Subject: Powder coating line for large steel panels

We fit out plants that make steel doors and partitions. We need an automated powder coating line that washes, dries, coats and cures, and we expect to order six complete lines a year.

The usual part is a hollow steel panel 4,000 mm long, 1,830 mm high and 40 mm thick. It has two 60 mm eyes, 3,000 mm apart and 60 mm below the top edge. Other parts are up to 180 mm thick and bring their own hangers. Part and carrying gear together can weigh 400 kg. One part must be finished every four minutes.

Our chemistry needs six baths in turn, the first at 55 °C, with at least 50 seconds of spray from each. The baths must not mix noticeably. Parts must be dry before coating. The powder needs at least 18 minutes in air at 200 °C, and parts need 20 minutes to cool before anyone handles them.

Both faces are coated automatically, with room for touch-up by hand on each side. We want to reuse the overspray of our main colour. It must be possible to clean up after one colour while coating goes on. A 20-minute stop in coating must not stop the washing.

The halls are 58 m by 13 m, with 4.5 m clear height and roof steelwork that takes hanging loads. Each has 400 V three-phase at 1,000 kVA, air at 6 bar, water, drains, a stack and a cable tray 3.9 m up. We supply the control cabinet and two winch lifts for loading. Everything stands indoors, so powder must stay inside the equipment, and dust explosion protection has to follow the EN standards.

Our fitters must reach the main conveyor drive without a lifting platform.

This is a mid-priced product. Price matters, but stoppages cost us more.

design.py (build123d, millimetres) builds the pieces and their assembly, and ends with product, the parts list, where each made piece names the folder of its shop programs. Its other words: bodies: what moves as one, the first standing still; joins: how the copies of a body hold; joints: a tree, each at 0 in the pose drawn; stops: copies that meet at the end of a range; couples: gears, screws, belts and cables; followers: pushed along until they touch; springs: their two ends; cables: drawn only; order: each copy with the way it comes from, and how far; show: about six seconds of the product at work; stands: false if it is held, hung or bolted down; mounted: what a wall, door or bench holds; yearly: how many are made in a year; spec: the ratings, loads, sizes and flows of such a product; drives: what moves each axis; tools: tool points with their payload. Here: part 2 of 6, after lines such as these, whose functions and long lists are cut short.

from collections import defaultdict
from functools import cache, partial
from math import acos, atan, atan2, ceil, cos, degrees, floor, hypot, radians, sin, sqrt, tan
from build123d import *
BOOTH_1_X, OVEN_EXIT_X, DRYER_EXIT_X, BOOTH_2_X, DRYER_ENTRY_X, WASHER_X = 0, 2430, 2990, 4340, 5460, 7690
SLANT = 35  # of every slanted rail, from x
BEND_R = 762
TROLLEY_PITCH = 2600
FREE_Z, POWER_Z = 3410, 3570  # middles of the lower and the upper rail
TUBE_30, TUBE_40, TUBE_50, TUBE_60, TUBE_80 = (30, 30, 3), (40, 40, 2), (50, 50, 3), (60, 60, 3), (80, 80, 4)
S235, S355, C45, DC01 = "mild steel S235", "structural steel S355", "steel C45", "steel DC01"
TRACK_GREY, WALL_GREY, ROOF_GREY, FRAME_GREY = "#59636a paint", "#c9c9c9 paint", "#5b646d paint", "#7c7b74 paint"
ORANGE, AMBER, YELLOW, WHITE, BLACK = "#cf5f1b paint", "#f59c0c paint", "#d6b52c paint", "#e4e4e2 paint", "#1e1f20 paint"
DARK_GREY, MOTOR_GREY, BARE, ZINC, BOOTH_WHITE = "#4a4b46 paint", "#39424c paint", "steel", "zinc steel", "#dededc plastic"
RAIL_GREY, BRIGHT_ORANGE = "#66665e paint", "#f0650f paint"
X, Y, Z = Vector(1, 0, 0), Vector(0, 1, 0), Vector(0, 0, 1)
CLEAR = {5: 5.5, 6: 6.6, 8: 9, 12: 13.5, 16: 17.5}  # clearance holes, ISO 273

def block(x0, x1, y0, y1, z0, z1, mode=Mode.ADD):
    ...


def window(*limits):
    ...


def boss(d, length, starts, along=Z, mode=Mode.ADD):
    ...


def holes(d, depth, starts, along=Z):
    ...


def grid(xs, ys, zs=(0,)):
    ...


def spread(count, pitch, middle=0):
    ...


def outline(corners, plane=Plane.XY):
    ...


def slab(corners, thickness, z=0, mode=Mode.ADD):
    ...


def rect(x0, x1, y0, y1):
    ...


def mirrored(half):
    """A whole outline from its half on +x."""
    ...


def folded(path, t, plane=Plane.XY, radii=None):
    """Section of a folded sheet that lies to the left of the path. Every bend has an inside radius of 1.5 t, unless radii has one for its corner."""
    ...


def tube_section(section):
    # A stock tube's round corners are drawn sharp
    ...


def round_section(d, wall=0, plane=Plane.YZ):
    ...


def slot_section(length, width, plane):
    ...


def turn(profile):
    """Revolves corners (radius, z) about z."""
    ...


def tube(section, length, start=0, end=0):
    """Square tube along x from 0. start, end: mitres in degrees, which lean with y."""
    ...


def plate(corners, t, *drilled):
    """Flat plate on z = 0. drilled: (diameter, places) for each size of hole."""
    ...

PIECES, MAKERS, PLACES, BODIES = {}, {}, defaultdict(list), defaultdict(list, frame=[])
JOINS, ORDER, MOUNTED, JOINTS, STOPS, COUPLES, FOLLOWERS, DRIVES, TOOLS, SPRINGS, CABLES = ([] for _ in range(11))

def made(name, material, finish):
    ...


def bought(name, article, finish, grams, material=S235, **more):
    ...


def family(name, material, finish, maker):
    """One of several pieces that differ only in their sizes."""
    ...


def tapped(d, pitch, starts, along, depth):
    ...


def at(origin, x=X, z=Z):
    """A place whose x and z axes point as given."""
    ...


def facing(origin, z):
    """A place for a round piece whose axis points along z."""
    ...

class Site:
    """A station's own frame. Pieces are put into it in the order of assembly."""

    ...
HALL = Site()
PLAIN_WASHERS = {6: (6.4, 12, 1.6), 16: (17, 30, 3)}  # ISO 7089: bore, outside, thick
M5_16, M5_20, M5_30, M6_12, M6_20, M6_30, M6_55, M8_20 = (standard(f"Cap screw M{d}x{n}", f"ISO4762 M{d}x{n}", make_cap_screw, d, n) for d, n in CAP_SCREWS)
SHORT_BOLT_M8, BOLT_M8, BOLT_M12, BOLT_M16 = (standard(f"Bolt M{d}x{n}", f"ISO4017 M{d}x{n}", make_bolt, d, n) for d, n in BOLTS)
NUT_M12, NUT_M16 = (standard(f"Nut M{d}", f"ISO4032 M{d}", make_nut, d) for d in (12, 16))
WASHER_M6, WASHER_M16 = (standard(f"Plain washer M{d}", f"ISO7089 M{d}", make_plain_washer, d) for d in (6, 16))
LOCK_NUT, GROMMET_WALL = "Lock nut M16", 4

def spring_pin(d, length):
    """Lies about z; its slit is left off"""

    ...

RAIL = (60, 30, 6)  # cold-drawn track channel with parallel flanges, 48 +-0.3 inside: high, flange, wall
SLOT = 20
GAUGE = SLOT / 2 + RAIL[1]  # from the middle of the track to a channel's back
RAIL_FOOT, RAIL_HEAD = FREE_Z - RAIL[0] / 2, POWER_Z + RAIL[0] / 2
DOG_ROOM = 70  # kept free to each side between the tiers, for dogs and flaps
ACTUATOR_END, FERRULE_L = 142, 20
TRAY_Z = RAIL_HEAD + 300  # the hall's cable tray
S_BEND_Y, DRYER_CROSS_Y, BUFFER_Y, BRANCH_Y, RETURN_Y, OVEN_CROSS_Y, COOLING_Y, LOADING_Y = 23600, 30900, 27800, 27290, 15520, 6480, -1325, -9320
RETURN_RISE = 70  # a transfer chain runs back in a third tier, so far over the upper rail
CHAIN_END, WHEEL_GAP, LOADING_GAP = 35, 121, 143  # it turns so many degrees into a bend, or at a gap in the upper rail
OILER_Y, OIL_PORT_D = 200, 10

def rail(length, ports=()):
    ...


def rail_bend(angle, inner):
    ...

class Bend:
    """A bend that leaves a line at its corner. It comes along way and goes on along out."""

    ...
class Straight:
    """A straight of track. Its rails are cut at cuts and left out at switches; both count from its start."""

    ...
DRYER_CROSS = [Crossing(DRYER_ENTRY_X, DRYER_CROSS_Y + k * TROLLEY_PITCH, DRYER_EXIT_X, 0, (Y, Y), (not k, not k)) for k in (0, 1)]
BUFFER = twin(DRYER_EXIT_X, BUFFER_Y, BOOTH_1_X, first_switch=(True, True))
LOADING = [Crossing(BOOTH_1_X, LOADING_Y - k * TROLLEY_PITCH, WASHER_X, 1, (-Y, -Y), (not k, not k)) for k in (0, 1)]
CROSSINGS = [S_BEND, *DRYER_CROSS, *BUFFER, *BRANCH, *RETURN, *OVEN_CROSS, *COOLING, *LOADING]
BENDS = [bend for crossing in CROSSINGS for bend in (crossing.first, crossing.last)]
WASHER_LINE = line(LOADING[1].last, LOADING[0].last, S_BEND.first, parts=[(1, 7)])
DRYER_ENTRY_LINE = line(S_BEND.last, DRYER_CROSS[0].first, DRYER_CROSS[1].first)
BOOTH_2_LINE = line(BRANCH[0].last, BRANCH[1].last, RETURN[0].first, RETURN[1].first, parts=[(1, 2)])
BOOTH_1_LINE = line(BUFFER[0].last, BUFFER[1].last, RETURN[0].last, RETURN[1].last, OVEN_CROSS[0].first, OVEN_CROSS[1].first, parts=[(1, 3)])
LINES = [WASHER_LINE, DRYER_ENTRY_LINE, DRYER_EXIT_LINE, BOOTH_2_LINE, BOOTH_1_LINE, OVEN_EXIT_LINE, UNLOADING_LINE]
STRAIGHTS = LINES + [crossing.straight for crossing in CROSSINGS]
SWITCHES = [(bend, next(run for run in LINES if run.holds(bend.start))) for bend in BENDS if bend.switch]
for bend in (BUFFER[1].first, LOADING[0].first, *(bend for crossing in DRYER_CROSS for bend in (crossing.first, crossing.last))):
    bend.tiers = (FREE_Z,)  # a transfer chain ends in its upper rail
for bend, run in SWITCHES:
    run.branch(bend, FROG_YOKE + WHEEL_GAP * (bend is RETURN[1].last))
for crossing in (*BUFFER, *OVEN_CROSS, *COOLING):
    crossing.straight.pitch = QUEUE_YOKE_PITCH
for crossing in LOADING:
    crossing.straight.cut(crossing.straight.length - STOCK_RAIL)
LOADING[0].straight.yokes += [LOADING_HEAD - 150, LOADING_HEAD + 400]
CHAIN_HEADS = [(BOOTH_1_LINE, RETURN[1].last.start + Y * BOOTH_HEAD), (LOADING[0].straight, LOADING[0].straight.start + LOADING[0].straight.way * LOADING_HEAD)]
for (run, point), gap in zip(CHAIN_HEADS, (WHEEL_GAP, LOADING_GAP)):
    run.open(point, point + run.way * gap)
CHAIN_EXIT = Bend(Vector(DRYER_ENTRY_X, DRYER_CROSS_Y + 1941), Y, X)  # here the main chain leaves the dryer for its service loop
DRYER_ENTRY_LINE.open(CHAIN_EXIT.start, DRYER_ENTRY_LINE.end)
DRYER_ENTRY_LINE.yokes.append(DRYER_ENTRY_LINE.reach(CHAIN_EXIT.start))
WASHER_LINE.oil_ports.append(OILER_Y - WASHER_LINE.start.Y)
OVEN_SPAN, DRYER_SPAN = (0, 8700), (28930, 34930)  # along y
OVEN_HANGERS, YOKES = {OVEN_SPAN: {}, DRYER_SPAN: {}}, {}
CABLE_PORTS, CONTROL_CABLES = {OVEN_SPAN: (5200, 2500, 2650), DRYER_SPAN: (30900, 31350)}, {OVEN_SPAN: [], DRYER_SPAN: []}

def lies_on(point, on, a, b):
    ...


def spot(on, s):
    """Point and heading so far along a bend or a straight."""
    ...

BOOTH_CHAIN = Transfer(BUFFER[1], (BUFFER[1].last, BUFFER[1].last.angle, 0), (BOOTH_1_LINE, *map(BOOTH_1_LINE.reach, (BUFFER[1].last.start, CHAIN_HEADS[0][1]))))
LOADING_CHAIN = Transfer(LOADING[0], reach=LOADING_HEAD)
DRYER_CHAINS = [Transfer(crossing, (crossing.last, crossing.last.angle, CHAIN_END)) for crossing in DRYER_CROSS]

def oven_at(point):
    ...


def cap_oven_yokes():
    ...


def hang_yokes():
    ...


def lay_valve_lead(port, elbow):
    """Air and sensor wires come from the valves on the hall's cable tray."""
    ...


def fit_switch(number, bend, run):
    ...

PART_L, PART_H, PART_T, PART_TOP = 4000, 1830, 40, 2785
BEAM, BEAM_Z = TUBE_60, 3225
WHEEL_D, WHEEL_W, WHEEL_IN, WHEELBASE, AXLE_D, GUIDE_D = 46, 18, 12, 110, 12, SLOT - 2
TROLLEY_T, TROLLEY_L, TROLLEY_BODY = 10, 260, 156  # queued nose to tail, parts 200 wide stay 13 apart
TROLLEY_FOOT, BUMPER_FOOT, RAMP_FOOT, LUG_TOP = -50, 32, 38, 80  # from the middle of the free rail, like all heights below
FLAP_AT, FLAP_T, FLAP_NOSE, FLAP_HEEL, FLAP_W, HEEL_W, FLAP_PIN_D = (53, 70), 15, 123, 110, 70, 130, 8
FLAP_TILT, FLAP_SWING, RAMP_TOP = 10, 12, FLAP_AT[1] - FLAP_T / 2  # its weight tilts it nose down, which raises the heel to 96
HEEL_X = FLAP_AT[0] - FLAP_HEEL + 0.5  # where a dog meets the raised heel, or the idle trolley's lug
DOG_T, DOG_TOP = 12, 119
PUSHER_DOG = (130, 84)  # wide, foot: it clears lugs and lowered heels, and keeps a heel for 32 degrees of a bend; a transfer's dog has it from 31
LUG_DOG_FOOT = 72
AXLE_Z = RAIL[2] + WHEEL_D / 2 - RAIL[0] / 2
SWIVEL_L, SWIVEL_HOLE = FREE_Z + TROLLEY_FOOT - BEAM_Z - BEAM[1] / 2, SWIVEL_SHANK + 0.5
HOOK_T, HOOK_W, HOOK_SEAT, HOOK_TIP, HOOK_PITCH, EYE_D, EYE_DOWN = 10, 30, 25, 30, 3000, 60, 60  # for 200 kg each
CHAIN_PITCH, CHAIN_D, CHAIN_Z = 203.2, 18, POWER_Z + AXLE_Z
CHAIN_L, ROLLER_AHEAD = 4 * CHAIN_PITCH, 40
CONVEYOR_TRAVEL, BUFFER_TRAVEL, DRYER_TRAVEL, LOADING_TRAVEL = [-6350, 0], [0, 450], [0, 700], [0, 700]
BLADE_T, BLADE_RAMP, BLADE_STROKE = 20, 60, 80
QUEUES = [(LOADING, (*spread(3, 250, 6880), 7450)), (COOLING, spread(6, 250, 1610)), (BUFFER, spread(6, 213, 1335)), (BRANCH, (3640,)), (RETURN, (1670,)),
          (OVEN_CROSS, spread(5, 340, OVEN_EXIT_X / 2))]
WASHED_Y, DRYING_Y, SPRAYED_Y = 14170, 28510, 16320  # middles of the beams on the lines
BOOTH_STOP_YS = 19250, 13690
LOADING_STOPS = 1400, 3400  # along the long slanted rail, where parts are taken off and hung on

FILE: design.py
def chain_links(joints, length):
    """Joints with their pendants, on the link line."""
    block(*spread(2, length), -11, 11, -11, 9.8)
    boss(AXLE_D, 2 * WHEEL_IN, grid(joints, [-WHEEL_IN]), Y)
    boss(WHEEL_D, WHEEL_W, grid(joints, (WHEEL_IN, -WHEEL_IN - WHEEL_W)), Y)
    boss(GUIDE_D, RAIL[0] - 4, grid([x + ROLLER_AHEAD for x in joints], [0], [3 - RAIL[0] / 2]))  # guide rollers, in the slots; the caterpillar's dogs push them
    for x in joints:
        extrude(slot_section(70, 26, Plane((x - ROLLER_AHEAD, 0, -25), x_dir=Z, z_dir=Y)), amount=3, both=True)
        holes(9, 6, [(x - ROLLER_AHEAD, -3, -47)], Y)
    holes(CHAIN_D + 0.4, 2 * length, [(-length, 0, 0)], X)


CHAIN = f"cross-jointed conveyor chain, {CHAIN_PITCH} pitch, {WHEEL_D} mm wheels"


# A loaded carrier takes 130 N to push. In a jam the drive's hub slips
@bought("Pusher links", f"{CHAIN}, with pendants, and a fixed pusher dog on every eighth link", BARE, 3700)
def make_pusher_links():
    wide, foot = PUSHER_DOG
    dog, (low, high) = spread(2, DOG_T), (FREE_Z + z - CHAIN_Z for z in (foot, DOG_TOP))
    with BuildPart() as part:
        chain_links(spread(round(CHAIN_L / CHAIN_PITCH), CHAIN_PITCH), CHAIN_L)
        block(*dog, -5, 5, -10, low)
        block(*dog, *spread(2, wide), low, high)
    return part.part


@bought("Chain joint", f"{CHAIN}: one joint with its pendant", "blackened steel", 700)
def make_chain_joint():
    with BuildPart() as part:
        chain_links([0], 2 * ROLLER_AHEAD + 20)
    return part.part


CARRIER_STOP = f"pneumatic cylinder with a stop blade, on a weld-on base, 25 bore, {BLADE_STROKE} stroke, closed by spring, 6 bar, with carrier sensor"
OVEN_STOP = f"blade stop for a push-pull cable on a weld-on base, {BLADE_STROKE} stroke, all steel with graphite guides, for 400 C"
BLADE_XS, BLADE_ZS = (DOG_ROOM - BLADE_STROKE, DOG_ROOM + 15), [z - RAIL[0] / 2 for z in (BUMPER_FOOT, RAMP_TOP)]
STOP_PORT = (BLADE_XS[1] + BLADE_STROKE + 10, -20, -20)


def stop_housing():
    """On the back of the free rail. x runs across the track, y on from the trolley's nose, z up from the rail's top."""
    (_, root), (low, high), ends = BLADE_XS, BLADE_ZS, (-BLADE_RAMP - 8, BLADE_T + 8)
    block(GAUGE, STOP_PORT[0], *ends, -45, low)
    block(DOG_ROOM, STOP_PORT[0], *ends, low, high + 8)
    window(GAUGE, root + BLADE_STROKE, -BLADE_RAMP - 0.1, BLADE_T + 0.1, low - 0.05, high + 0.1)
    window(root - 20, root + BLADE_STROKE, -32.1, -7.9, -30.1, low)


@bought("Carrier stop", CARRIER_STOP, TRACK_GREY, 1800)
def make_carrier_stop():
    with BuildPart() as part:
        stop_housing()
    return part.part


@bought("Oven stop", OVEN_STOP, BARE, 3200)
def make_oven_stop():
    with BuildPart() as part:
        stop_housing()
        boss(16, FERRULE_L, [STOP_PORT], X)
    return part.part


@bought("Oven stop blade", OVEN_STOP, BARE, 1000)
@bought("Stop blade", CARRIER_STOP, BARE, 1000)
def make_stop_blade():
    """Its ramp lies beside the trolley's nose and under the flap's. It closes behind one trolley before the next has been taken."""
    (tip, root), (low, high) = BLADE_XS, BLADE_ZS
    with BuildPart() as part:
        block(tip, root, 0, BLADE_T, low, high)
        extrude(outline([(0, low), (0, high), (-BLADE_RAMP, low + 3), (-BLADE_RAMP, low)], Plane.YZ.offset(root)), amount=root - TROLLEY_T, dir=-X)
        block(root - 20, root, -32, -8, -30, low)
    return part.part


@bought("Wheel oiler", "pneumatic shot oiler on a weld-on base, with 0.5 l of oven chain oil and a wheel sensor, 24 V, 6 bar", TRACK_GREY, 1400)
def make_wheel_oiler():
    """Its nozzle looks through a port in the free rail's back at the trolleys' races. y runs up.."""
    with BuildPart() as part:
        block(-40, 40, -25, 25, 0, 110)
        boss(70, 120, [(0, 25, 72)], Y)
        boss(OIL_PORT_D - 2, RAIL[2] - 1, [(0, 0, 0)], -Z)
    return part.part


def roll_in_trolley(point, heading, way, travel, body="frame", rails=(), tilt=None):
    """tilt: of a dog trolley's flap. Returns its plate."""
    site = HALL.within(at(point + Z * FREE_Z, heading), body)
    bench = site.aside()
    frame = bench.put("Trolley plate" if tilt is None else "Dog trolley plate", at((0, 0, 0), X, -Y))
    bench.put("Swivel pin", Pos(0, 0, TROLLEY_FOOT - SWIVEL_L), -Z, weld=[frame])
    for x in spread(2, WHEELBASE):
        bench.put("Wheel pair", Pos(x, 0, AXLE_Z), -Z, 60, weld=[frame], rests=rails if x > 0 else ())
    if tilt is not None:
        name, limits = f"flap {len(PLACES['Dog trolley plate'])}", [tilt - FLAP_TILT, tilt - FLAP_TILT + FLAP_SWING]
        pivot = bench.within(Pos(FLAP_AT[0], 0, FLAP_AT[1]) * Rot(0, tilt, 0), name)
        flap = pivot.put("Dog flap", travel=40)
        pivot.put(spring_pin(FLAP_PIN_D, FLAP_W - 10), facing((0, 0, 0), Y), Y, 80, press=[flap])
        pivot.joint(name, "hinge", body, (0, 0, 0), -Y, limits)
        STOPS.extend({"joint": name, "at": limit, "between": [flap, frame]} for limit in limits)
    HALL.fit(bench, f"trolley {len(PLACES['Swivel pin'])}", way, travel)
    return frame


def ride(trolley, ramp):
    """The flap of this trolley's plate follows that ramp."""
    number = trolley.split("-")[-1]
    FOLLOWERS.append({"joint": f"flap {number}", "between": [f"Dog flap-{number}", ramp], "toward": -1})


def hang_beam(middle, body="frame"):
    site = HALL.within(Pos(middle), body)
    bench = site.aside()
    beam = bench.put("Load beam", at((0, -PART_L / 2, BEAM_Z), Y))
    hooks = [bench.put("Hook", at((0, y + HOOK_T / 2, BEAM_Z), X, -Y), Y * (1 if y > 0 else -1), 600, rests=[beam]) for y in spread(2, HOOK_PITCH)]
    bench.put("Coated part", Pos(0, 0, PART_TOP), [Z * (HOOK_TIP + 1), X * 100], linked=hooks)
    site.fit(bench, f"beam {len(PLACES['Load beam'])}", -Z, 95)
    for y in spread(2, TROLLEY_PITCH):
        under = site.within(facing((0, y, BEAM_Z - BEAM[1] / 2), -Z))
        washer = under.put(WASHER_M16, travel=40)
        JOINS.extend([[beam, washer, "rests"], [washer, under.put(LOCK_NUT, Pos(0, 0, PLAIN_WASHERS[16][2]), travel=40), "rests"]])
    return beam


def fit_stop(run, nose, heading, opened=0):
    """opened: how far its blade stands back. Returns the blade and the name of its joint."""
    site, oven = HALL.within(at(nose + Z * (FREE_Z + RAIL[0] / 2), heading.cross(Z))), oven_at(nose)
    name, limits = f"stop {len(PLACES['Carrier stop']) + len(PLACES['Oven stop']) + 1}", [-opened, BLADE_STROKE - opened]
    pair = [site.put("Oven stop" if oven else "Carrier stop", way=X, weld=run.rails_at(nose, FREE_Z, -round(heading.dot(run.way)))),
            site.put("Oven stop blade" if oven else "Stop blade", Pos(opened, 0, 0), None, body=name)]
    site.joint(name, "slide", "frame", (BLADE_XS[1], STOP_PORT[1], 0), X, limits)
    STOPS.extend({"joint": name, "at": limit, "between": pair} for limit in limits)
    port, elbow = (site.point(*(Vector(STOP_PORT) + X * out)) for out in ((FERRULE_L, 150) if oven else (0, 50)))
    if oven:
        CONTROL_CABLES[oven].append((name, BLADE_STROKE, port, elbow))
    else:
        lay_valve_lead(port, elbow)
        DRIVES.append({"joint": name, "by": pair, "rated": 200, "peak": 200, "speed": 200})
    return pair[1], name


# ======================================================================================================================
# Transfer chains: endless, each pulled over two or three sprockets. The lower strand runs in the upper rail, and the other back in a third tier.
# One serves the buffer and booth 1; two on one shaft carry beams across the dryer; one takes the idle trolley past the dead centre
# of the loading bend. Their inverters keep them in step with the main chain, dog for dog. The dryer's pair moves on by one dog
# for each beam and then waits, so that a beam stands there for two beats
# ======================================================================================================================
TRANSFER_R, TRANSFER_CHAIN_D, TOOTH_W = 65, 16, 7  # 16 teeth
TRANSFER_Z, RETURN_Z = CHAIN_Z + TRANSFER_R, POWER_Z + 2 * TRANSFER_R
DOG_BASE, DOG_W = 76, 16
IDLER_CHEEK_T, IDLER_SLEEVE_L, IDLER_SLEEVE_D, TENSION_SLOT = 8, 64, 25, 20
WORM_AXIS, WORM_W, WORM_FOOT, WORM_FEET, WORM_SIDE, WORM_HUB = 50, 70, 12, grid(spread(2, 80), spread(2, 90)), 105, 28
SHELF_T, WALL_SHELF = 8, (760, 160)  # long, and from the wall to the gear motor's middle
LINE_SHAFT_D, LINE_SHAFT_X, LINE_PIN, LINE_HUB_D, LINE_PIN_Y, COUPLING_L = 35, (DRYER_ENTRY_X + DRYER_EXIT_X) / 2, 8, 60, 17, 70
COUPLING_Y = DRYER_SPAN[1] + WALL_SHELF[1] - WORM_SIDE
LINE_SHAFT_YS = DRYER_CROSS_Y - 110, COUPLING_Y - 5
LINE_PIN_YS = [*(crossing.straight.start.Y + LINE_PIN_Y for crossing in DRYER_CROSS), COUPLING_Y - LINE_PIN_Y]
BEARING_PITCH, BEARING_PLATE_T = 130, 10
TRANSFER_CHAIN = "side-bow roller chain 25.4 pitch, on carrying wheels at every eighth link, with a fixed dog on a carriage at every 64th"
TRANSFER_MOTOR = "helical worm gear motor 0.18 kW, 400 V, 150:1, 9.3 rpm, 110 N m, with encoder"
IDLER_SPROCKET = "idler sprocket 25.4 pitch, 16 teeth, with ball bearings for 250 C on a sleeve"


def sprocket_rim():
    boss(2 * TRANSFER_R - TRANSFER_CHAIN_D, TOOTH_W, [(0, 0, -TOOTH_W / 2)])


@bought("Transfer sprocket", "sprocket 25.4 pitch, 16 teeth, 35 bore, with a cross hole", "blackened steel", 950, C45)
def make_transfer_sprocket():
    with BuildPart() as part:
        sprocket_rim()
        boss(LINE_HUB_D, WORM_HUB, [(0, 0, 0)])
        holes(LINE_SHAFT_D + 0.04, WORM_HUB + TOOTH_W, [(0, 0, -TOOTH_W)])
        holes(LINE_PIN, LINE_HUB_D, [(-LINE_HUB_D / 2, 0, LINE_PIN_Y)], X)
    return part.part


@bought("Idler sprocket", IDLER_SPROCKET, "blackened steel", 850, C45)
def make_idler_sprocket():
    with BuildPart() as part:
        sprocket_rim()
        boss(56, 30, [(0, 0, -15)])
        holes(IDLER_SLEEVE_D + 0.04, 30, [(0, 0, -15)])
    return part.part


@bought("Sprocket sleeve", IDLER_SPROCKET, BARE, 200, "bearing steel 100Cr6")
def make_sprocket_sleeve():
    with BuildPart() as part:
        turn([(r, z) for z, r in mirrored([(IDLER_SLEEVE_L / 2, 8.1), (IDLER_SLEEVE_L / 2, 15), (15.05, 15), (15.05, IDLER_SLEEVE_D / 2)])])
    return part.part


@made("Sprocket cheek", S235, TRACK_GREY)
def make_sprocket_cheek():
    """Stands between the ends of two tiers; the sprocket's bolt lies in its slot, to tension the chain."""
    with BuildPart() as part:
        block(-35, 110, 0, RETURN_RISE, 0, IDLER_CHEEK_T)
        extrude(slot_section(CLEAR[16] + TENSION_SLOT, CLEAR[16], Plane((0, TRANSFER_Z - RAIL_HEAD, 0))), amount=IDLER_CHEEK_T, mode=Mode.SUBTRACT)
    return part.part


def dog_carriage(foot):
    """x = 0 is the face of its dog."""
    with BuildPart() as part:
        block(*spread(2, DOG_BASE + 24), *spread(2, DOG_W), -8, 7)
        boss(AXLE_D, 2 * WHEEL_IN, grid(spread(2, DOG_BASE), [-WHEEL_IN]), Y)
        boss(WHEEL_D, WHEEL_W, grid(spread(2, DOG_BASE), (WHEEL_IN, -WHEEL_IN - WHEEL_W)), Y)
        low = FREE_Z + foot - CHAIN_Z
        extrude(outline([(0, 0), (-26, 0), (-DOG_T, low), (0, low)], Plane.XZ), amount=DOG_W / 2, both=True)
    return part.part


@bought("Heel dog", f"{TRANSFER_CHAIN}: short dog", BARE, 1200)
def make_heel_dog():
    return dog_carriage(PUSHER_DOG[1])


@bought("Lug dog", f"{TRANSFER_CHAIN}: long dog", BARE, 1230)
def make_lug_dog():
    return dog_carriage(LUG_DOG_FOOT)


@made("Motor shelf", S235, TRACK_GREY)
def make_motor_shelf():
    return plate(rect(-55, 55, GAUGE - WORM_SIDE, 60), SHELF_T, (8, WORM_FEET))


@made("Wall shelf", S235, WALL_GREY)
def make_wall_shelf():
    """Reaches from one stud of the dryer's back wall to the next."""
    length, out = WALL_SHELF
    return plate(mirrored([(length / 2, -out), (length / 2, 30 - out), (60, 60)]), SHELF_T, (8, WORM_FEET))


@bought("Transfer gearmotor", TRANSFER_MOTOR, TRACK_GREY, 7500)
def make_transfer_gearmotor():
    """Stands on its foot; the output axis lies along y."""
    with BuildPart() as part:
        block(-50, 50, -55, 55, 0, WORM_FOOT)
        block(-50, 50, *spread(2, WORM_W), WORM_FOOT, 115)
        boss(100, 190, [(-50, 0, 95)], -X)
        holes(LINE_SHAFT_D + 0.04, WORM_W, [(0, -WORM_W / 2, WORM_AXIS)], Y)
        holes(CLEAR[8], WORM_FOOT, WORM_FEET)
    return part.part


@bought("Transfer motor shaft", TRANSFER_MOTOR, BARE, 1000)
def make_transfer_motor_shaft():
    """Lies about z, with its cross-drilled end toward -z."""
    with BuildPart() as part:
        boss(LINE_SHAFT_D, WORM_W / 2 + WORM_SIDE, [(0, 0, -WORM_SIDE)])
        holes(LINE_PIN, LINE_SHAFT_D, [(-LINE_SHAFT_D / 2, 0, LINE_PIN_Y - WORM_SIDE)], X)
    return part.part


@made("Line shaft", C45, BARE)
def make_line_shaft():
    """Bright bar h9, along x."""
    start, end = LINE_SHAFT_YS
    with BuildPart() as part:
        extrude(round_section(LINE_SHAFT_D), amount=end - start, dir=X)
        holes(LINE_PIN, LINE_SHAFT_D, grid([y - start for y in LINE_PIN_YS], [0], [-LINE_SHAFT_D / 2]))
    return part.part


@made("Bearing plate", S235, TRACK_GREY)
def make_bearing_plate():
    return plate(rect(-90, 90, POWER_Z - 20 - TRANSFER_Z, 50), BEARING_PLATE_T, (LINE_SHAFT_D + 10, [(0, 0, 0)]), (CLEAR[12], grid(spread(2, BEARING_PITCH), [0])))


@bought("Shaft coupling", "curved-tooth coupling, two 35 bores with cross holes, 4 of end float", "blackened steel", 1000, C45)
def make_shaft_coupling():
    with BuildPart() as part:
        turn(rect(LINE_SHAFT_D / 2 + 0.02, LINE_HUB_D / 2, *spread(2, COUPLING_L)))
        holes(LINE_PIN, LINE_HUB_D, grid([-LINE_HUB_D / 2], [0], spread(2, 2 * LINE_PIN_Y)), X)
    return part.part


def round_bend(bend, start, end):
    """Points of a chain from one angle of a bend to another."""
    steps, sense = ceil(abs(end - start) / 30), 1 if end > start else -1
    return [("frame", p + Z * CHAIN_Z, v * sense) for p, v in (bend.along(start + (end - start) * k / steps) for k in range(steps + 1))]


def lay_third_tier(transfer):
    """It is laid on the yokes last, in the lengths of the tier below."""
    for on, start, end in transfer.legs:
        marks = sorted([start, end, *(s for s in on.cuts if start + 1 < s < end)] if isinstance(on, Straight) else (start, end))
        for a, b in zip(marks, marks[1:]):
            point, heading = spot(on, a)
            for hand in (1, -1):
                name, inward = rail(floor(b - a + 0.01)) if isinstance(on, Straight) else rail_bend(b - a, hand == on.hand), Z.cross(heading) * -hand
                held = [copy for copy, p in [*YOKES.items(), *CHEEKS[hand].items()] if lies_on(p, on, a, b)]
                HALL.put(name, at(point - inward * GAUGE + Z * RETURN_Z, heading, inward), weld=held)


CHEEKS = {1: {}, -1: {}}


def fit_idler_sprocket(bend, drive, sense=1):
    """sense: -1 where the chain runs out of the bend toward it."""
    point, heading = bend.along(CHAIN_END)
    site, name, half = HALL.within(at(point + Z * TRANSFER_Z, heading)), f"idler sprocket {len(PLACES['Idler sprocket']) + 1}", IDLER_SLEEVE_L / 2
    for side, under in zip((bend.hand, -bend.hand), bend.rails_at(point, POWER_Z)):
        place = at((0, side * half + IDLER_CHEEK_T * (side > 0), RAIL_HEAD - TRANSFER_Z), X, -Y)
        CHEEKS[side][site.put("Sprocket cheek", place, weld=[under])] = point
    site.put("Sprocket sleeve", facing((0, 0, 0), Y))
    site.put("Idler sprocket", facing((0, 0, 0), Y), None, body=name)
    site.bolts(BOLT_M16, NUT_M16, [(0, bend.hand * (half + IDLER_CHEEK_T), 0)], Y * bend.hand, IDLER_SLEEVE_L + 2 * IDLER_CHEEK_T, 110)
    site.joint(name, "hinge", "frame", (0, 0, 0), -Y * sense)
    COUPLES.append({"follows": name, "drive": drive, "ratio": 1, "cable": True})
    return name


def fit_transfer_motor(deck, name, hub, way):
    """Gear motor and hub come in together. A turn of the joint moves its chain 406 on."""
    bench = deck.aside()
    motor = bench.put("Transfer gearmotor")
    axle = bench.within(at((0, 0, WORM_AXIS), X, Y), name)
    rotor = axle.put("Transfer motor shaft", way=None)
    copy = axle.put(hub, Pos(0, 0, -WORM_SIDE), -Z, 50)
    axle.put(spring_pin(LINE_PIN, LINE_HUB_D), facing((0, 0, LINE_PIN_Y - WORM_SIDE), X), X, 70, press=[rotor, copy])
    deck.fit(bench, f"{name} drive", way)
    deck.screws(M8_20, [(x, y, WORM_FOOT) for x, y, _ in WORM_FEET], Z)
    for d, x in ((12, -120), (8, -210)):  # motor; encoder
        deck.lead(d, (x, 0, 145), (x, 0, TRAY_Z - deck.place.position.Z))
    axle.joint(name, "hinge", "frame", (0, 0, 0), Z)
    DRIVES.append({"joint": name, "by": [motor, rotor], "rated": 110, "peak": 160, "speed": 56})
    return copy


PUSHED = {}  # for each dog that is drawn: its body, its carrier's body, its place and its heading


def put_dog(key, piece, body, carrier, point, heading, travel):
    where = point + Z * CHAIN_Z
    HALL.put(piece, at(where, heading), body=body)
    HALL.joint(body, "slide", "frame", where, heading, travel)
    PUSHED[key] = body, carrier, where, heading


def chain_end(key, side, reach):
    """The end of a dog's links, and the next link, which goes with its carrier."""
    body, carrier, where, heading = PUSHED[key]
    return [(on, where + heading * (side * s), heading) for on, s in ((body, reach), (carrier, reach + 20))][::side]


def thread_transfer(transfer, tail, head, middle=None):
    """From its dog on to the head, back through the third tier, and round the tail. tail, head, middle: the bodies of its sprockets."""
    lower = [point for leg in transfer.legs if isinstance(leg[0], Bend) for point in round_bend(*leg)]
    on, _, end = transfer.legs[-1]
    if isinstance(on, Straight):
        lower.append(("frame", spot(on, end)[0] + Z * CHAIN_Z, on.way))
    upper = [(body, p + Z * 2 * TRANSFER_R, -v) for body, p, v in reversed(lower)]
    if middle:
        k = len(upper) // 2
        upper.insert(k, (middle, (upper[k - 1][1] + upper[k][1]) / 2, upper[k][2]))
    rise, fall = ((body, p + (Z + v * side) * TRANSFER_R, Z * side) for body, (_, p, v), side in ((head, lower[-1], 1), (tail, lower[0], -1)))
    _, _, where, heading = PUSHED[transfer]
    ahead, behind = ([point for point in lower if side * (point[1] - where).dot(heading) > DOG_BASE] for side in (1, -1))
    reach = DOG_BASE / 2 + 12
    HALL.cable(TRANSFER_CHAIN_D, "blackened steel", *chain_end(transfer, 1, reach), *ahead, rise, *upper, fall, *behind, *chain_end(transfer, -1, reach))


def pull(drive, radius, *bodies):
    COUPLES.extend({"follows": body, "drive": drive, "ratio": radians(radius), "cable": True} for body in bodies)


def build_open_transfers():
    for transfer, name, (run, point) in zip((BOOTH_CHAIN, LOADING_CHAIN), ("booth chain", "loading chain"), CHAIN_HEADS):
        tail = fit_idler_sprocket(transfer.legs[0][0], name)
        deck = HALL.within(at(point + Z * (TRANSFER_Z - WORM_AXIS), -run.way) * Pos(0, WORM_SIDE, 0))
        deck.put("Motor shelf", Pos(0, 0, -SHELF_T), Y, weld=run.rails_at(point, POWER_Z, -1))
        fit_transfer_motor(deck, name, "Transfer sprocket", Z)
        if transfer is BOOTH_CHAIN:
            JOINTS[-1]["after"] = {QUEUE_STOPS[BUFFER[1]]: BLADE_STROKE}
        lay_third_tier(transfer)
        thread_transfer(transfer, tail, name)
    pull("booth chain", TRANSFER_R, "buffer carrier", "booth dog")
    pull("loading chain", TRANSFER_R, "loading dog")


LINE_BEARINGS, LINE_SPROCKETS = [], []


def build_dryer_transfers():
    """Each chain's driving sprocket stands between its two strands, and drives both."""
    name = "dryer chains"
    for transfer, crossing in zip(DRYER_CHAINS, DRYER_CROSS):
        tail, head = fit_idler_sprocket(crossing.first, name), fit_idler_sprocket(crossing.last, name, -1)
        point = Vector(LINE_SHAFT_X, crossing.straight.start.Y)
        seat = HALL.within(at(point - Y * (GAUGE + BEARING_PLATE_T) + Z * TRANSFER_Z, X, -Y))
        seat.put("Bearing plate", Pos(0, 0, -BEARING_PLATE_T), weld=crossing.straight.rails_at(point, POWER_Z, 1))
        LINE_BEARINGS.append(fit_flange_bearing(seat, name))
        LINE_SPROCKETS.append(HALL.put("Transfer sprocket", at(point + Z * TRANSFER_Z, X, Y), body=name))
        lay_third_tier(transfer)
        thread_transfer(transfer, tail, head, name)
    pull(name, TRANSFER_R, "dryer carrier", "dryer dog 1", "dryer dog 2")


def fit_line_shaft(wall):
    """It slides in through the dryer's back wall, outside which its gear motor stands."""
    name = "dryer chains"
    shaft = HALL.put("Line shaft", at((LINE_SHAFT_X, LINE_SHAFT_YS[0], TRANSFER_Z), Y, X), Y, LINE_SHAFT_YS[1] - LINE_SHAFT_YS[0], body=name, press=LINE_BEARINGS)
    deck = HALL.within(Pos(LINE_SHAFT_X, DRYER_SPAN[1] + WALL_SHELF[1], TRANSFER_Z - WORM_AXIS))
    deck.put("Wall shelf", Pos(0, 0, -SHELF_T), Y, weld=[wall])
    for hub, y in zip([*LINE_SPROCKETS, fit_transfer_motor(deck, name, "Shaft coupling", Y)], LINE_PIN_YS):
        HALL.put(spring_pin(LINE_PIN, LINE_HUB_D), facing((LINE_SHAFT_X, y, TRANSFER_Z), X), [X * 70, Y * 40, Z * 400], body=name, press=[shaft, hub])


def fit_flange_bearing(seat, body, **joins):
    seat.put("Bearing housing", travel=110)
    insert = seat.put("Bearing insert", way=None, body=body, **joins)
    seat.bolts(BOLT_M12, NUT_M12, grid(spread(2, BEARING_PITCH), [0], [14]), Z, 14 + BEARING_PLATE_T, 50)
    return insert


# ======================================================================================================================
# The conveyor as a whole
# ======================================================================================================================
CROSSING_X = 4570  # of the beam that is crossing the dryer
# Carriers on slanted or cross rails that a chain is pushing, by their x: body, travel
UNDER_WAY = {QUEUES[0][1][0]: ("loading carrier", CONVEYOR_TRAVEL), QUEUES[2][1][0]: ("buffer carrier", BUFFER_TRAVEL), CROSSING_X: ("dryer carrier", DRYER_TRAVEL)}
WASHER_Y, UNIT_L, UNITS = 500, 4600, 3
QUEUE_STOPS = {}


def set_going(body, beam, middle, way, travel):
    HALL.joint(body, "slide", "frame", middle + Z * FREE_Z, way, travel)
    TOOLS.append({"on": beam, "at": middle + Z * BEAM_Z, "payload_kg": 320})  # 400 kg with the part that hangs there

def build_conveyor():
    queues = [*QUEUES, (DRYER_CROSS[::-1], (CROSSING_X,))]
    body_at = lambda x: UNDER_WAY.get(x, ["frame"])[0]
    waiting = [(crossing, body_at(x), *crossing.at_x(x)) for pair, xs in queues for crossing in pair for x in xs]
    dog_rails, rows = [pair[1] for pair, _ in queues], defaultdict(list)
    for crossing in CROSSINGS:
        crossing.straight.lay(HALL, FREE_Z)
    queued = [(crossing, crossing.straight.reach(point), point, body) for crossing, body, point, _, bend in waiting if not bend]
    for crossing, s, point, body in sorted(queued, key=lambda w: w[1]):
        run, dog = crossing.straight, crossing in dog_rails
        held = crossing not in DRYER_CROSS and min([ahead - s for on, ahead, _, _ in queued if on is crossing and ahead > s], default=0) < TROLLEY_L + 1  # by the stop, or by the trolley ahead
        frame = roll_in_trolley(point, run.way, run.way, run.length + TROLLEY_BODY - s, body, run.rails_at(point, FREE_Z) * (dog and body == "frame"), FLAP_TILT * (not held) if dog else None)
        rows[crossing].append((s, frame, held))
    for crossing, _, point, heading, bend in waiting:
        if bend:  # a trolley that stands in a bend is set in between its two rails
            outward = (point - bend.centre).normalized()
            rails = [bend.lay(HALL, FREE_Z, True)]
            roll_in_trolley(point, -heading if bend is crossing.last else heading, outward, 60, tilt=FLAP_TILT if crossing in dog_rails else None)
            rails.append(bend.lay(HALL, FREE_Z, False, outward, 60))
            JOINS.extend([f"Wheel pair-{len(PLACES['Wheel pair'])}", copy, "rests"] for copy in rails if crossing in dog_rails)
    for run in LINES:
        run.lay(HALL, FREE_Z)
    on_lines = [(DRYER_ENTRY_LINE, DRYING_Y, "frame", Y), (WASHER_LINE, WASHED_Y, "washer carrier", Y), (BOOTH_2_LINE, SPRAYED_Y, "booth carrier", -Y)]
    pushed = [("loading carrier", *LOADING[1].at_x(QUEUES[0][1][0])[:2])]
    for run, y, body, way in on_lines:
        entry = -way if body == "frame" else way
        mouth, points = max((run.start, run.end), key=entry.dot), [Vector(run.start.X, v) for v in spread(2, TROLLEY_PITCH, y)]
        for k, point in enumerate(sorted(points, key=entry.dot)):
            roll_in_trolley(point, way, entry, (mouth - point).length + TROLLEY_BODY, body, run.rails_at(point, FREE_Z) * (body == "frame" and k), FLAP_TILT if point is points[0] else None)
        pushed += [(body, points[0], way)] * (body != "frame")
    for bend in BENDS:
        if not bend.rails:
            bend.lay(HALL, FREE_Z, True), bend.lay(HALL, FREE_Z, False)
    for body, point, way in pushed:
        put_dog(body, "Pusher links", f"{body} links", body, point + way * (HEEL_X - DOG_T / 2), way, CONVEYOR_TRAVEL)
    for transfer, crossing, x, piece, name in ((BOOTH_CHAIN, BUFFER[1], QUEUES[2][1][0], "Heel dog", "booth dog"), (DRYER_CHAINS[0], DRYER_CROSS[0], CROSSING_X, "Heel dog", "dryer dog 1"),
                                               (DRYER_CHAINS[1], DRYER_CROSS[1], CROSSING_X, "Lug dog", "dryer dog 2")):
        (point, way, _), (carrier, travel) = crossing.at_x(x), UNDER_WAY[x]
        put_dog(transfer, piece, name, carrier, point + way * HEEL_X, way, travel)
    put_dog(LOADING_CHAIN, "Lug dog", "loading dog", "loading dog", *spot(LOADING[0].straight, DOG_BASE - 10), LOADING_TRAVEL)
    for run in STRAIGHTS:
        run.lay(HALL, POWER_Z, [where for _, _, where, _ in PUSHED.values() if run.holds(where)])
    for bend in BENDS:
        bend.lay(HALL, POWER_Z, True), bend.lay(HALL, POWER_Z, False)
    hang_yokes()
    for number, (bend, run) in enumerate(SWITCHES, 1):
        fit_switch(number, bend, run)
    build_dryer_transfers()
    cap_oven_yokes()
    for pair, xs in queues:
        for x in xs:
            middle = (pair[0].at_x(x)[0] + pair[1].at_x(x)[0]) / 2
            beam = hang_beam(middle, body_at(x))
            if x in UNDER_WAY:
                set_going(body_at(x), beam, middle, pair[1].straight.way, UNDER_WAY[x][1])
    for (_, crossing), _ in QUEUES:
        run, row = crossing.straight, sorted(rows[crossing], reverse=True)
        blade, QUEUE_STOPS[crossing] = fit_stop(run, run.start + run.way * (row[0][0] + TROLLEY_L / 2), run.way)  # on the slanted straight, where beams stand side by side
        for (_, frame, held), ramp in zip(row, [blade, *(ahead for _, ahead, _ in row)]):
            if held:
                ride(frame, ramp)
    for run, y, body, way in on_lines:
        beam = hang_beam(Vector(run.start.X, y), body)
        if body != "frame":
            set_going(body, beam, Vector(run.start.X, y), way, CONVEYOR_TRAVEL)
    for run, y in zip((BOOTH_1_LINE, BOOTH_2_LINE), BOOTH_STOP_YS):
        fit_stop(run, Vector(run.start.X, y), -Y)
    for s in LOADING_STOPS:
        fit_stop(LOADING[1].straight, *spot(LOADING[1].straight, s), BLADE_STROKE)
    for k in range(UNITS):  # these hold a part in the middle of each washer chamber, and stand open while the parts move up
        fit_stop(WASHER_LINE, Vector(WASHER_X, WASHER_Y + (k + 0.5) * UNIT_L + (TROLLEY_L - TROLLEY_PITCH) / 2), Y, BLADE_STROKE)
    for hand in (1, -1):  # the trolleys' races are oiled before the washer, which takes off what drips
        site = HALL.within(at((WASHER_X - hand * GAUGE, OILER_Y, FREE_Z), Y * -hand, X * -hand))
        site.put("Wheel oiler", weld=WASHER_LINE.rails_at(Vector(WASHER_X, OILER_Y), FREE_Z, hand))
        lay_valve_lead(site.point(40, 0, 80), site.point(120, 0, 80))


# ======================================================================================================================
# Service loop: the main chain leaves the dryer's side, drops to a height at which it is serviced from the floor, passes lubricator,
# caterpillar drive and take-up, and climbs back into the dryer. It runs in closed rail, in flanged sections that hang from portals
# ======================================================================================================================
CLOSED_RAIL, CLOSED_CORNER, SLEEVE_CORNER, SLEEVE_PLAY = (70, 70, 3), 5, 8, 1
CLOSED_HALF = CLOSED_RAIL[0] / 2
LINK_DOWN = CLOSED_HALF - CLOSED_RAIL[2] - WHEEL_D / 2  # from the rail's middle to the chain's
DROP_R, DROP_L = 610, 300  # two upright bends and the straight between them
LOOP_Z = CHAIN_Z + LINK_DOWN - 2 * DROP_R - DROP_L
LOOP_HEAD = LOOP_Z + CLOSED_HALF
OILER_L, SHORT_RAIL, LEG_PITCH, TAKE_UP = 620, 745, 2 * BEND_R, 500
DRIVE_SPAN, SLEEVE_SPAN = (-720, 973), (1190, 2000)  # along the drive, from its middle
FIXED_END = DRIVE_SPAN[1] + DROP_L
# Both legs slant toward -x, so that the chain comes back in line with the dryer's exit
APPROACH_L = (DRYER_ENTRY_X - DRYER_EXIT_X + 2 * DROP_R - 4 * BEND_R * (1 - cos(radians(SLANT)))) / sin(radians(SLANT)) - OILER_L - 2 * SHORT_RAIL - 2 * DROP_R
FLANGE_W, FLANGE_TOP, FLANGE_T, FLANGE_BOLTS = 130, 55, 8, grid(spread(2, 106), (-20, 25))
POST, POST_FOOT, BEAM_FOOT = (70, 70, 3), (200, 10), LOOP_HEAD + 7
HEAD_SLEEVE_L, HEAD_BOLTS, GUSSET, HANGER_BOLTS = 280, (70, 165), (70, 110, 6), spread(2, 70)
# Portals: x along their rail, y of their two posts, and where their beam ends
APPROACH_PORTAL, DRIVE_PORTAL, TAKE_UP_PORTAL = (30, (-610, 400), 440), (-665, (-400, 610), 650), (1120, (-400, 1070), LEG_PITCH + 70)
ROD_RISE, ROD_L, NUT_YOKE_T = 45, 900, 15
THRUST_X, TAKEN_UP, TREAD_LINER_T, TREAD_LINER_LAP = FIXED_END + 480, 50, 1.5, 80
SPRING_WIRE, SPRING_D, SPRING_COILS, SPRING_FREE, SPRING_FITTED = 4, 25, 30, 240, 200  # set hot to 370 N a leg; 560 N when the chain has cooled and is 40 shorter
GUARD_L, GUARD_W, GUARD_H, GUARD_T, GUARD_SKIRT = 1200, 450, 350, 2, 35
MESH_L, MESH_H, MESH_PITCH, MESH_WIRE, WINDOW_R, WINDOW_Z, WINDOW_RIM = 970, 125, 25, 3, 35, 135, 14
BASE_T, BASE_SLOT, BEARER_Y = 8, (1140, 60), 185
BASE_TOP = LOOP_HEAD + BASE_T
SHAFT_D, SHAFT_PITCH, SHAFT_Z, SHAFT_END, HEAD_SHAFT_END = 35, 800, BASE_TOP + 127, 135, 180
KEY = (10, 8, 5)  # DIN 6885: wide, high, sunk
SPROCKET_KEY, HUB_KEY = (10, 40), (152, 40)  # middle along the shaft, length
CHEEK_Y, CHEEK_T, TAIL_SLOT = 70, BEARING_PLATE_T, 20
SPROCKET_R, CATERPILLAR_T, DOG_REACH = 91, 20, 58  # 25 teeth, 88 links, 11 dogs
CATERPILLAR_R = SPROCKET_R + CATERPILLAR_T / 2
DOG_TO_ROLLER = 25  # a dog reaches 19 down a guide roller
PINION_AT, PINION_R, WHEEL_R, ROLLER_CHAIN_T, ROLLER_CHAIN_Y = (53, SHAFT_Z - 15), 34, 111, 9, 150  # 19 and 57 teeth, 94 links
MOTOR_WALL_Y, MOTOR_SLOT, MOTOR_SCREWS = 175, 10, grid(spread(2, 110), spread(2, 110))
GUARD_SCREWS, GUARD_SCREW_Z = (-550, -70, 550), 15
CONVEYOR_MOTOR = "helical bevel gear motor 1.1 kW, 400 V, 80:1, 550 N m, with encoder"
FLANGE_BEARING = "heat-resistant flange bearing unit UCFL207, 35 bore, with seals and grease for 180 C and a locking collar"
OILER_BOX, OILER_X, OILER_SEAM, OILER_FOOT = (310, 190, 295), 230, 120, 8  # long, wide, high; its middle along its rail
OILER_NOZZLES, OILER_BRACKETS, SENSOR_X, BRACKET_T, OILER_SCREW_Y, STUD_Z, SENSOR_D = spread(2, 100), (-120, 0), 125, 4, 70, 12, 12


class Stretch:
    """One rail of the loop, from place on. kind: straight, with its length as size; or left, right, crest or sag, with its angle."""

    def __init__(self, place, kind, size):
        self.place, self.kind, self.size = place, kind, size
        self.radius = BEND_R if kind in ("left", "right") else DROP_R
        self.toward = {"straight": None, "left": Y, "right": -Y, "sag": Z, "crest": -Z}[kind]
        self.length = size if kind == "straight" else radians(size) * self.radius
        self.end, self.copy, self.body = self.along(self.length), None, "frame"

    def along(self, s):
        if self.kind == "straight":
            return self.place * Pos(s, 0, 0)
        centre = self.toward * self.radius
        return self.place * Pos(centre) * Location((0, 0, 0), tuple(X.cross(self.toward)), degrees(s / self.radius)) * Pos(-centre)

    def lay(self, site, name=None, **more):
        """Every bend is drawn as one that turns toward +y."""
        turned = {"right": Rot(0, 0, 180), "sag": Rot(90, 0, 0), "crest": Rot(-90, 0, 0)}.get(self.kind, Location())
        if self.kind == "straight":
            name = name or family(f"Closed rail {floor(self.size)}", S235, RAIL_GREY, partial(make_closed_rail, floor(self.size)))
        elif self.radius == BEND_R:
            name = family(f"Closed bend {self.size}", S235, RAIL_GREY, partial(make_closed_bend, BEND_R, self.size))
        else:
            name = f"{self.kind.capitalize()} bend"
        self.copy, self.body = site.put(name, (self.end if self.kind == "right" else self.place) * turned, **more), site.body
        return self.copy


def stretches(place, *moves):
    laid = []
    for move in moves:
        laid.append(Stretch(laid[-1].end if laid else place, *move))
    return laid


DROP = stretches(at(CHAIN_EXIT.end + Z * (CHAIN_Z + LINK_DOWN)), ("crest", 90), ("straight", DROP_L), ("sag", 90))
WAY_OUT = stretches(DROP[-1].end, ("left", 90), ("left", SLANT), ("straight", APPROACH_L), ("straight", OILER_L), ("right", SLANT), ("straight", DRIVE_SPAN[1] - DRIVE_SPAN[0]))
LOOP = Site(WAY_OUT[-1].place * Pos(-DRIVE_SPAN[0], 0, -LOOP_Z))  # its x runs along the drive, its y to the return leg
TAKE_UP_LEG = [("straight", FIXED_END - DRIVE_SPAN[1]), ("straight", TAKEN_UP), ("straight", SHORT_RAIL), ("left", 90)]  # stub, gap, sliding rail, bend
TURN_ROUND = stretches(WAY_OUT[-1].end, *TAKE_UP_LEG, *TAKE_UP_LEG[::-1])
WAY_BACK = stretches(TURN_ROUND[-1].end, ("right", SLANT), *[("straight", SHORT_RAIL)] * 2)
CLIMB = stretches(WAY_BACK[-1].end, ("sag", 90), ("straight", DROP_L), ("crest", 90), ("left", SLANT))
LOOP_WAY = [*DROP, *WAY_OUT, *TURN_ROUND, *WAY_BACK, *CLIMB]


def closed_section(section=CLOSED_RAIL, corner=CLOSED_CORNER, slot=(0, -1)):
    """Square tube, slit along the middle of the wall toward slot (y, z)."""
    w, h, wall = section
    with BuildSketch(Plane.YZ) as sketch:
        RectangleRounded(w, h, corner)
        RectangleRounded(w - 2 * wall, h - 2 * wall, corner - wall, mode=Mode.SUBTRACT)
        with Locations((slot[0] * w / 2, slot[1] * h / 2)):
            Rectangle(SLOT, SLOT, mode=Mode.SUBTRACT)
    return sketch.sketch


def make_closed_rail(length):
    with BuildPart() as part:
        extrude(closed_section(), amount=length, dir=X)
    return part.part


def jig_holes(radius, angle):
    """Just inside each end of a bend: it is screwed down by them to be slit, and hung by them to be painted.."""
    return [((radius + SLOT) * sin(radians(a)), radius - (radius + SLOT) * cos(radians(a)), -CLOSED_HALF) for a in (2, angle - 2)]


def make_closed_bend(radius, angle, slot=(0, -1)):
    with BuildPart() as part:
        revolve(closed_section(slot=slot), Axis((0, radius, 0), Z), angle)
        holes(CLEAR[5], CLOSED_RAIL[1], jig_holes(radius, angle))
    return part.part


@made("Crest bend", S235, RAIL_GREY)
def make_crest_bend():
    return make_closed_bend(DROP_R, 90, (1, 0))


@made("Sag bend", S235, RAIL_GREY)
def make_sag_bend():
    return make_closed_bend(DROP_R, 90, (-1, 0))


@made("Drive rail", S235, DARK_GREY)
def make_drive_rail():
    """The caterpillar's dogs reach in through the slot in its top."""
    with BuildPart() as part:
        extrude(closed_section(), amount=DRIVE_SPAN[1] - DRIVE_SPAN[0], dir=X)
        extrude(slot_section(BASE_SLOT[0], SLOT, Plane((-DRIVE_SPAN[0], 0, 0))), amount=CLOSED_HALF, mode=Mode.SUBTRACT)
    return part.part


@made("Lubricator rail", S235, BRIGHT_ORANGE)
def make_lubricator_rail():
    with BuildPart() as part:
        extrude(closed_section(), amount=OILER_L, dir=X)
        holes(SENSOR_D + 2, CLOSED_HALF, grid([OILER_X + x for x in OILER_NOZZLES], [0]))
        holes(SENSOR_D + 8, CLOSED_HALF, [(OILER_X + SENSOR_X, 0, 0)], -Y)
    return part.part


def flange(inside, drilled, top=FLANGE_TOP):
    """Stands over a rail whose middle is the origin, open below for pendants and dogs. inside: the rail's upper corner."""
    wide, foot = FLANGE_W / 2, -CLOSED_HALF
    return plate(mirrored([inside, (inside[0], foot), (wide - 5, foot), (wide, foot + 5), (wide, top - 5), (wide - 5, top)]), FLANGE_T, (CLEAR[8], drilled))


@made("Lubricator flange", S235, BRIGHT_ORANGE)
@made("Rail flange", S235, DARK_GREY)
def make_rail_flange():
    return flange((CLOSED_HALF, CLOSED_HALF), FLANGE_BOLTS)


@made("Port flange", S235, DARK_GREY)
def make_port_flange():
    """On the twin channels that come out of the dryer, whose treads lie level with the closed rail's.."""
    return flange((GAUGE, RAIL_HEAD - CHAIN_Z - LINK_DOWN), FLANGE_BOLTS)


@made("Rail hanger", S235, DARK_GREY)
def make_rail_hanger():
    middle = BEAM_FOOT + TUBE_80[1] / 2 - LOOP_Z
    return flange((CLOSED_HALF, CLOSED_HALF), grid(HANGER_BOLTS, [middle]), middle + 20)


@made("Post", S235, "#e8760e paint")
def make_post():
    length = BEAM_FOOT - POST_FOOT[1]
    with BuildPart() as part:
        extrude(tube_section(POST), amount=length, dir=X)
        holes(CLEAR[8], POST[1], grid([length - down for down in HEAD_BOLTS], [0], [-POST[1] / 2]))
    return part.part


@made("Post foot", S235, "#e8760e paint")
def make_post_foot():
    side, t = POST_FOOT
    return plate(rect(*spread(2, side), *spread(2, side)), t, (CLEAR[12], grid(spread(2, side - 50), spread(2, side - 50))))


@made("Head sleeve", S235, DARK_GREY)
def make_head_sleeve():
    with BuildPart() as part:
        extrude(tube_section(TUBE_80), amount=HEAD_SLEEVE_L, dir=X)
        holes(CLEAR[8], TUBE_80[1], grid([HEAD_SLEEVE_L - down for down in HEAD_BOLTS], [0], [-TUBE_80[1] / 2]))
    return part.part


@made("Gusset", S235, DARK_GREY)
def make_gusset():
    wide, high, t = GUSSET
    return plate([(0, 0), (0, -high), (10, -high), (wide, -10), (wide, 0)], t)


def make_portal_beam(length, rails):
    with BuildPart() as part:
        extrude(tube_section(TUBE_80), amount=length, dir=X)
        holes(CLEAR[8], TUBE_80[0], grid([x + u for x in rails for u in HANGER_BOLTS], [-TUBE_80[0] / 2]), Y)
    return part.part


@made("Portal cap", S235, DARK_GREY)
def make_portal_cap():
    return plate(rect(*spread(2, TUBE_80[0] - 2), *spread(2, TUBE_80[1] - 2)), 3)


@made("Drive bearer", S235, DARK_GREY)
def make_drive_bearer():
    return tube(TUBE_60, GUARD_L)


@made("Drive base", S235, DARK_GREY)
def make_drive_base():
    with BuildPart() as part:
        block(*spread(2, GUARD_L), *spread(2, GUARD_W - 2 * GUARD_T - 2), 0, BASE_T)
        window(*spread(2, BASE_SLOT[0]), *spread(2, BASE_SLOT[1]), 0, BASE_T)
    return part.part


@made("Bearing cheek", S235, DARK_GREY)
def make_bearing_cheek():
    """The shafts drop into its notches; the tail bearing's bolts lie in slots, to tension the caterpillar."""
    high, head, tail = SHAFT_Z - BASE_TOP, SHAFT_PITCH / 2, -SHAFT_PITCH / 2
    with BuildPart() as part:
        block(tail - 130, head + 110, 0, high + 50, 0, CHEEK_T)
        for x, play in ((head, 10), (tail, 10 + TAIL_SLOT)):
            window(*spread(2, SHAFT_D + play, x), high - SHAFT_D / 2 - 5, high + 50, 0, CHEEK_T)
        holes(CLEAR[12], CHEEK_T, grid(spread(2, BEARING_PITCH, head), [high]))
        for x in spread(2, BEARING_PITCH, tail):
            extrude(slot_section(CLEAR[12] + TAIL_SLOT, CLEAR[12], Plane((x, high, 0))), amount=CHEEK_T, mode=Mode.SUBTRACT)
    return part.part


@made("Motor wall", S235, DARK_GREY)
def make_motor_wall():
    """The gearmotor slides in its slots to tension the roller chain.."""
    with BuildPart() as part:
        block(-95, 95, BASE_TOP - PINION_AT[1], 95, 0, CHEEK_T)
        holes(44 + MOTOR_SLOT, CHEEK_T, [(0, 0, 0)])
        for screw in MOTOR_SCREWS:
            extrude(slot_section(CLEAR[8] + MOTOR_SLOT, CLEAR[8], Plane(screw)), amount=CHEEK_T, mode=Mode.SUBTRACT)
    return part.part


@made("Backing plate", S355, BARE)
def make_backing_plate():
    """The caterpillar's lower run rolls under it, so that its dogs can't tip out of the chain.."""
    return plate(rect(*spread(2, SHAFT_PITCH - 2.6 * SPROCKET_R), *spread(2, 2 * CHEEK_Y)), CHEEK_T)


@made("Guard lug", S235, DARK_GREY)
def make_guard_lug():
    return plate(rect(-20, 20, -GUARD_SCREW_Z, 15), 6, (5, [(0, 0, 0)]))


def shaft_profile(end):
    r = SHAFT_D / 2 - 0.01
    return [(0, end), (r - 1, end), (r, end - 1), (r, 1 - SHAFT_END), (r - 1, -SHAFT_END), (0, -SHAFT_END)]


def shaft(end, keys):
    with BuildPart() as part:
        turn(shaft_profile(end))
        for middle, length in keys:
            extrude(slot_section(length, KEY[0], Plane((SHAFT_D / 2 - KEY[2], 0, middle), x_dir=Z, z_dir=X)), amount=KEY[1], mode=Mode.SUBTRACT)
    return part.part


@made("Head shaft", C45, BARE)
def make_head_shaft():
    return shaft(HEAD_SHAFT_END, (SPROCKET_KEY, HUB_KEY))


@made("Tail shaft", C45, BARE)
def make_tail_shaft():
    return shaft(SHAFT_END, (SPROCKET_KEY,))


@bought("Shaft key", "parallel key DIN 6885 A 10 x 8 x 40", BARE, 24, C45)
def make_shaft_key():
    with BuildPart() as part:
        extrude(slot_section(SPROCKET_KEY[1] - 0.1, KEY[0], Plane((SHAFT_D / 2 - KEY[2], 0, 0), x_dir=Z, z_dir=X)), amount=KEY[1])
    return part.part


def sprocket(radius, width, bore, hub_d, hub_l):
    """A bought wheel drawn to its root circle, with its hub toward +z, a keyway and a set screw opposite."""
    with BuildPart() as part:
        boss(2 * radius, width, [(0, 0, -width / 2)])
        boss(hub_d, hub_l, [(0, 0, 0)])
        holes(bore, hub_l + width, [(0, 0, -width / 2)])
        window(0, bore / 2 + 3.3, *spread(2, KEY[0] if bore > 30 else 8), -width / 2, hub_l)
        holes(8, hub_d, [(0, 0, hub_l - 8)], -X)
    return part.part


def set_thread(bore, hub_d, hub_l):
    return tapped(8, 1.25, [(-hub_d / 2, 0, hub_l - 8)], X, (hub_d - bore) / 2)


@bought("Caterpillar sprocket", "sprocket 25.4 pitch, 25 teeth, 35 bore", BARE, 4000, threads=set_thread(SHAFT_D, 64, 36))
def make_caterpillar_sprocket():
    return sprocket(SPROCKET_R, 16, SHAFT_D, 64, 36)


@bought("Slipping hub", "torque limiter set to 275 N m with duplex sprocket 12.7 pitch, 57 teeth, 35 bore", BARE, 5200, threads=set_thread(SHAFT_D, 64, 26))
def make_slipping_hub():
    return sprocket(WHEEL_R, 16, SHAFT_D, 64, 26)


@bought("Motor sprocket", "duplex sprocket 12.7 pitch, 19 teeth, 30 bore", BARE, 550, threads=set_thread(30, 56, 23))
def make_motor_sprocket():
    return sprocket(PINION_R, 16, 30, 56, 23)


def band(first, second, thick):
    """Section of a belt or chain round two wheels (x, y, radius)."""
    with BuildSketch() as sketch:
        for grown, mode in ((thick, Mode.ADD), (0, Mode.SUBTRACT)):
            (a, ra), (b, rb) = ((Vector(x, y), r + grown) for x, y, r in (first, second))
            way = (b - a).normalized()
            out = [way.rotate(Axis.Z, side * degrees(acos((ra - rb) / (b - a).length))) for side in (1, -1)]
            with BuildLine():
                ThreePointArc(a + out[0] * ra, a - way * ra, a + out[1] * ra)
                Line(a + out[1] * ra, b + out[1] * rb)
                ThreePointArc(b + out[1] * rb, b + way * rb, b + out[0] * rb)
                Line(b + out[0] * rb, a + out[0] * ra)
            make_face(mode=mode)
    return sketch.sketch


@bought("Caterpillar", "caterpillar chain 25.4 pitch with a roller dog on every eighth link", AMBER, 9000)
def make_caterpillar():
    reach = SPROCKET_R + CATERPILLAR_T + DOG_REACH  # only the dogs on the straight runs are drawn
    with BuildPart() as part:
        extrude(band((-SHAFT_PITCH / 2, 0, SPROCKET_R), (SHAFT_PITCH / 2, 0, SPROCKET_R), CATERPILLAR_T), amount=8, both=True)
        for x, side, _ in grid(spread(round(SHAFT_PITCH / CHAIN_PITCH), CHAIN_PITCH), (1, -1)):
            slab([(x - 30, side * (SPROCKET_R + 5)), (x + 30, side * (SPROCKET_R + 5)), (x + 10, side * reach), (x - 10, side * reach)], 12, -6)
    return part.part


@bought("Roller chain", "duplex roller chain 12.7 pitch", "blackened steel", 1500)
def make_roller_chain():
    with BuildPart() as part:
        extrude(band((PINION_AT[0], PINION_AT[1] - SHAFT_Z, PINION_R), (SHAFT_PITCH / 2, 0, WHEEL_R), ROLLER_CHAIN_T), amount=8, both=True)
    return part.part


@bought("Bearing housing", FLANGE_BEARING, "#8d8470 paint", 900, "cast iron")
def make_bearing_housing():
    with BuildPart() as part:
        extrude(slot_section(161, 36, Plane.XY), amount=14)
        boss(90, 34, [(0, 0, 0)])
        holes(72, 34, [(0, 0, 0)])
        holes(CLEAR[12], 14, grid(spread(2, BEARING_PITCH), [0]))
    return part.part


@bought("Bearing insert", FLANGE_BEARING, BARE, 450, "bearing steel 100Cr6")
def make_bearing_insert():
    with BuildPart() as part:
        turn([(SHAFT_D / 2 - 0.02, 2), (24, 2), (24, 10), (35.98, 10), (35.98, 29), (24, 29), (24, 44), (SHAFT_D / 2 - 0.02, 44)])
    return part.part


@bought("Conveyor gearmotor", CONVEYOR_MOTOR, AMBER, 34000, "cast iron", threads=tapped(8, 1.25, MOTOR_SCREWS, -Z, 16))
def make_conveyor_gearmotor():
    """Its flange is z = 0, the motor stands along y."""
    with BuildPart() as part:
        block(-88, 88, -85, 75, 0, -220)
        boss(170, 225, [(0, 75, -130)], Y)
        block(-50, 50, 130, 240, -200, -245)
        holes(40, 100, [(0, 0, 0)], -Z)
        holes(8, 16, MOTOR_SCREWS, -Z)
    return part.part


@bought("Conveyor motor shaft", CONVEYOR_MOTOR, BARE, 1200)
def make_conveyor_motor_shaft():
    with BuildPart() as part:
        boss(39.96, 100 + CHEEK_T + 2, [(0, 0, -100)])
        boss(29.97, 46, [(0, 0, 0)])
        block(0, 18, -3.98, 3.98, 14, 44)
    return part.part


@made("Guard", DC01, AMBER)
def make_guard():
    """Front, top and back in one; x runs along it from its middle."""
    half, foot, top = GUARD_W / 2, -GUARD_SKIRT, GUARD_H - GUARD_SKIRT
    with BuildPart() as part:
        extrude(folded([(half, foot), (half, top), (-half, top), (-half, foot)], GUARD_T, Plane.YZ), amount=GUARD_L / 2, both=True)
        with BuildSketch(Plane.XZ.offset(half)):
            with Locations((0, WINDOW_Z)):
                RectangleRounded(MESH_L, MESH_H, WINDOW_R)
        extrude(amount=-GUARD_T, mode=Mode.SUBTRACT)
        window(*spread(2, 190, PINION_AT[0]), half - GUARD_T, half, foot, PINION_AT[1] - BASE_TOP + 82)  # for the gearmotor
        holes(CLEAR[5], GUARD_W, grid(GUARD_SCREWS, [-half], [GUARD_SCREW_Z]), Y)
    return part.part


@made("Guard end", DC01, AMBER)
def make_guard_end():
    half, top = GUARD_W / 2 - GUARD_T, GUARD_H - GUARD_SKIRT - GUARD_T
    return plate(mirrored([(half, 0), (half, top - 3), (half - 3, top)]), GUARD_T)
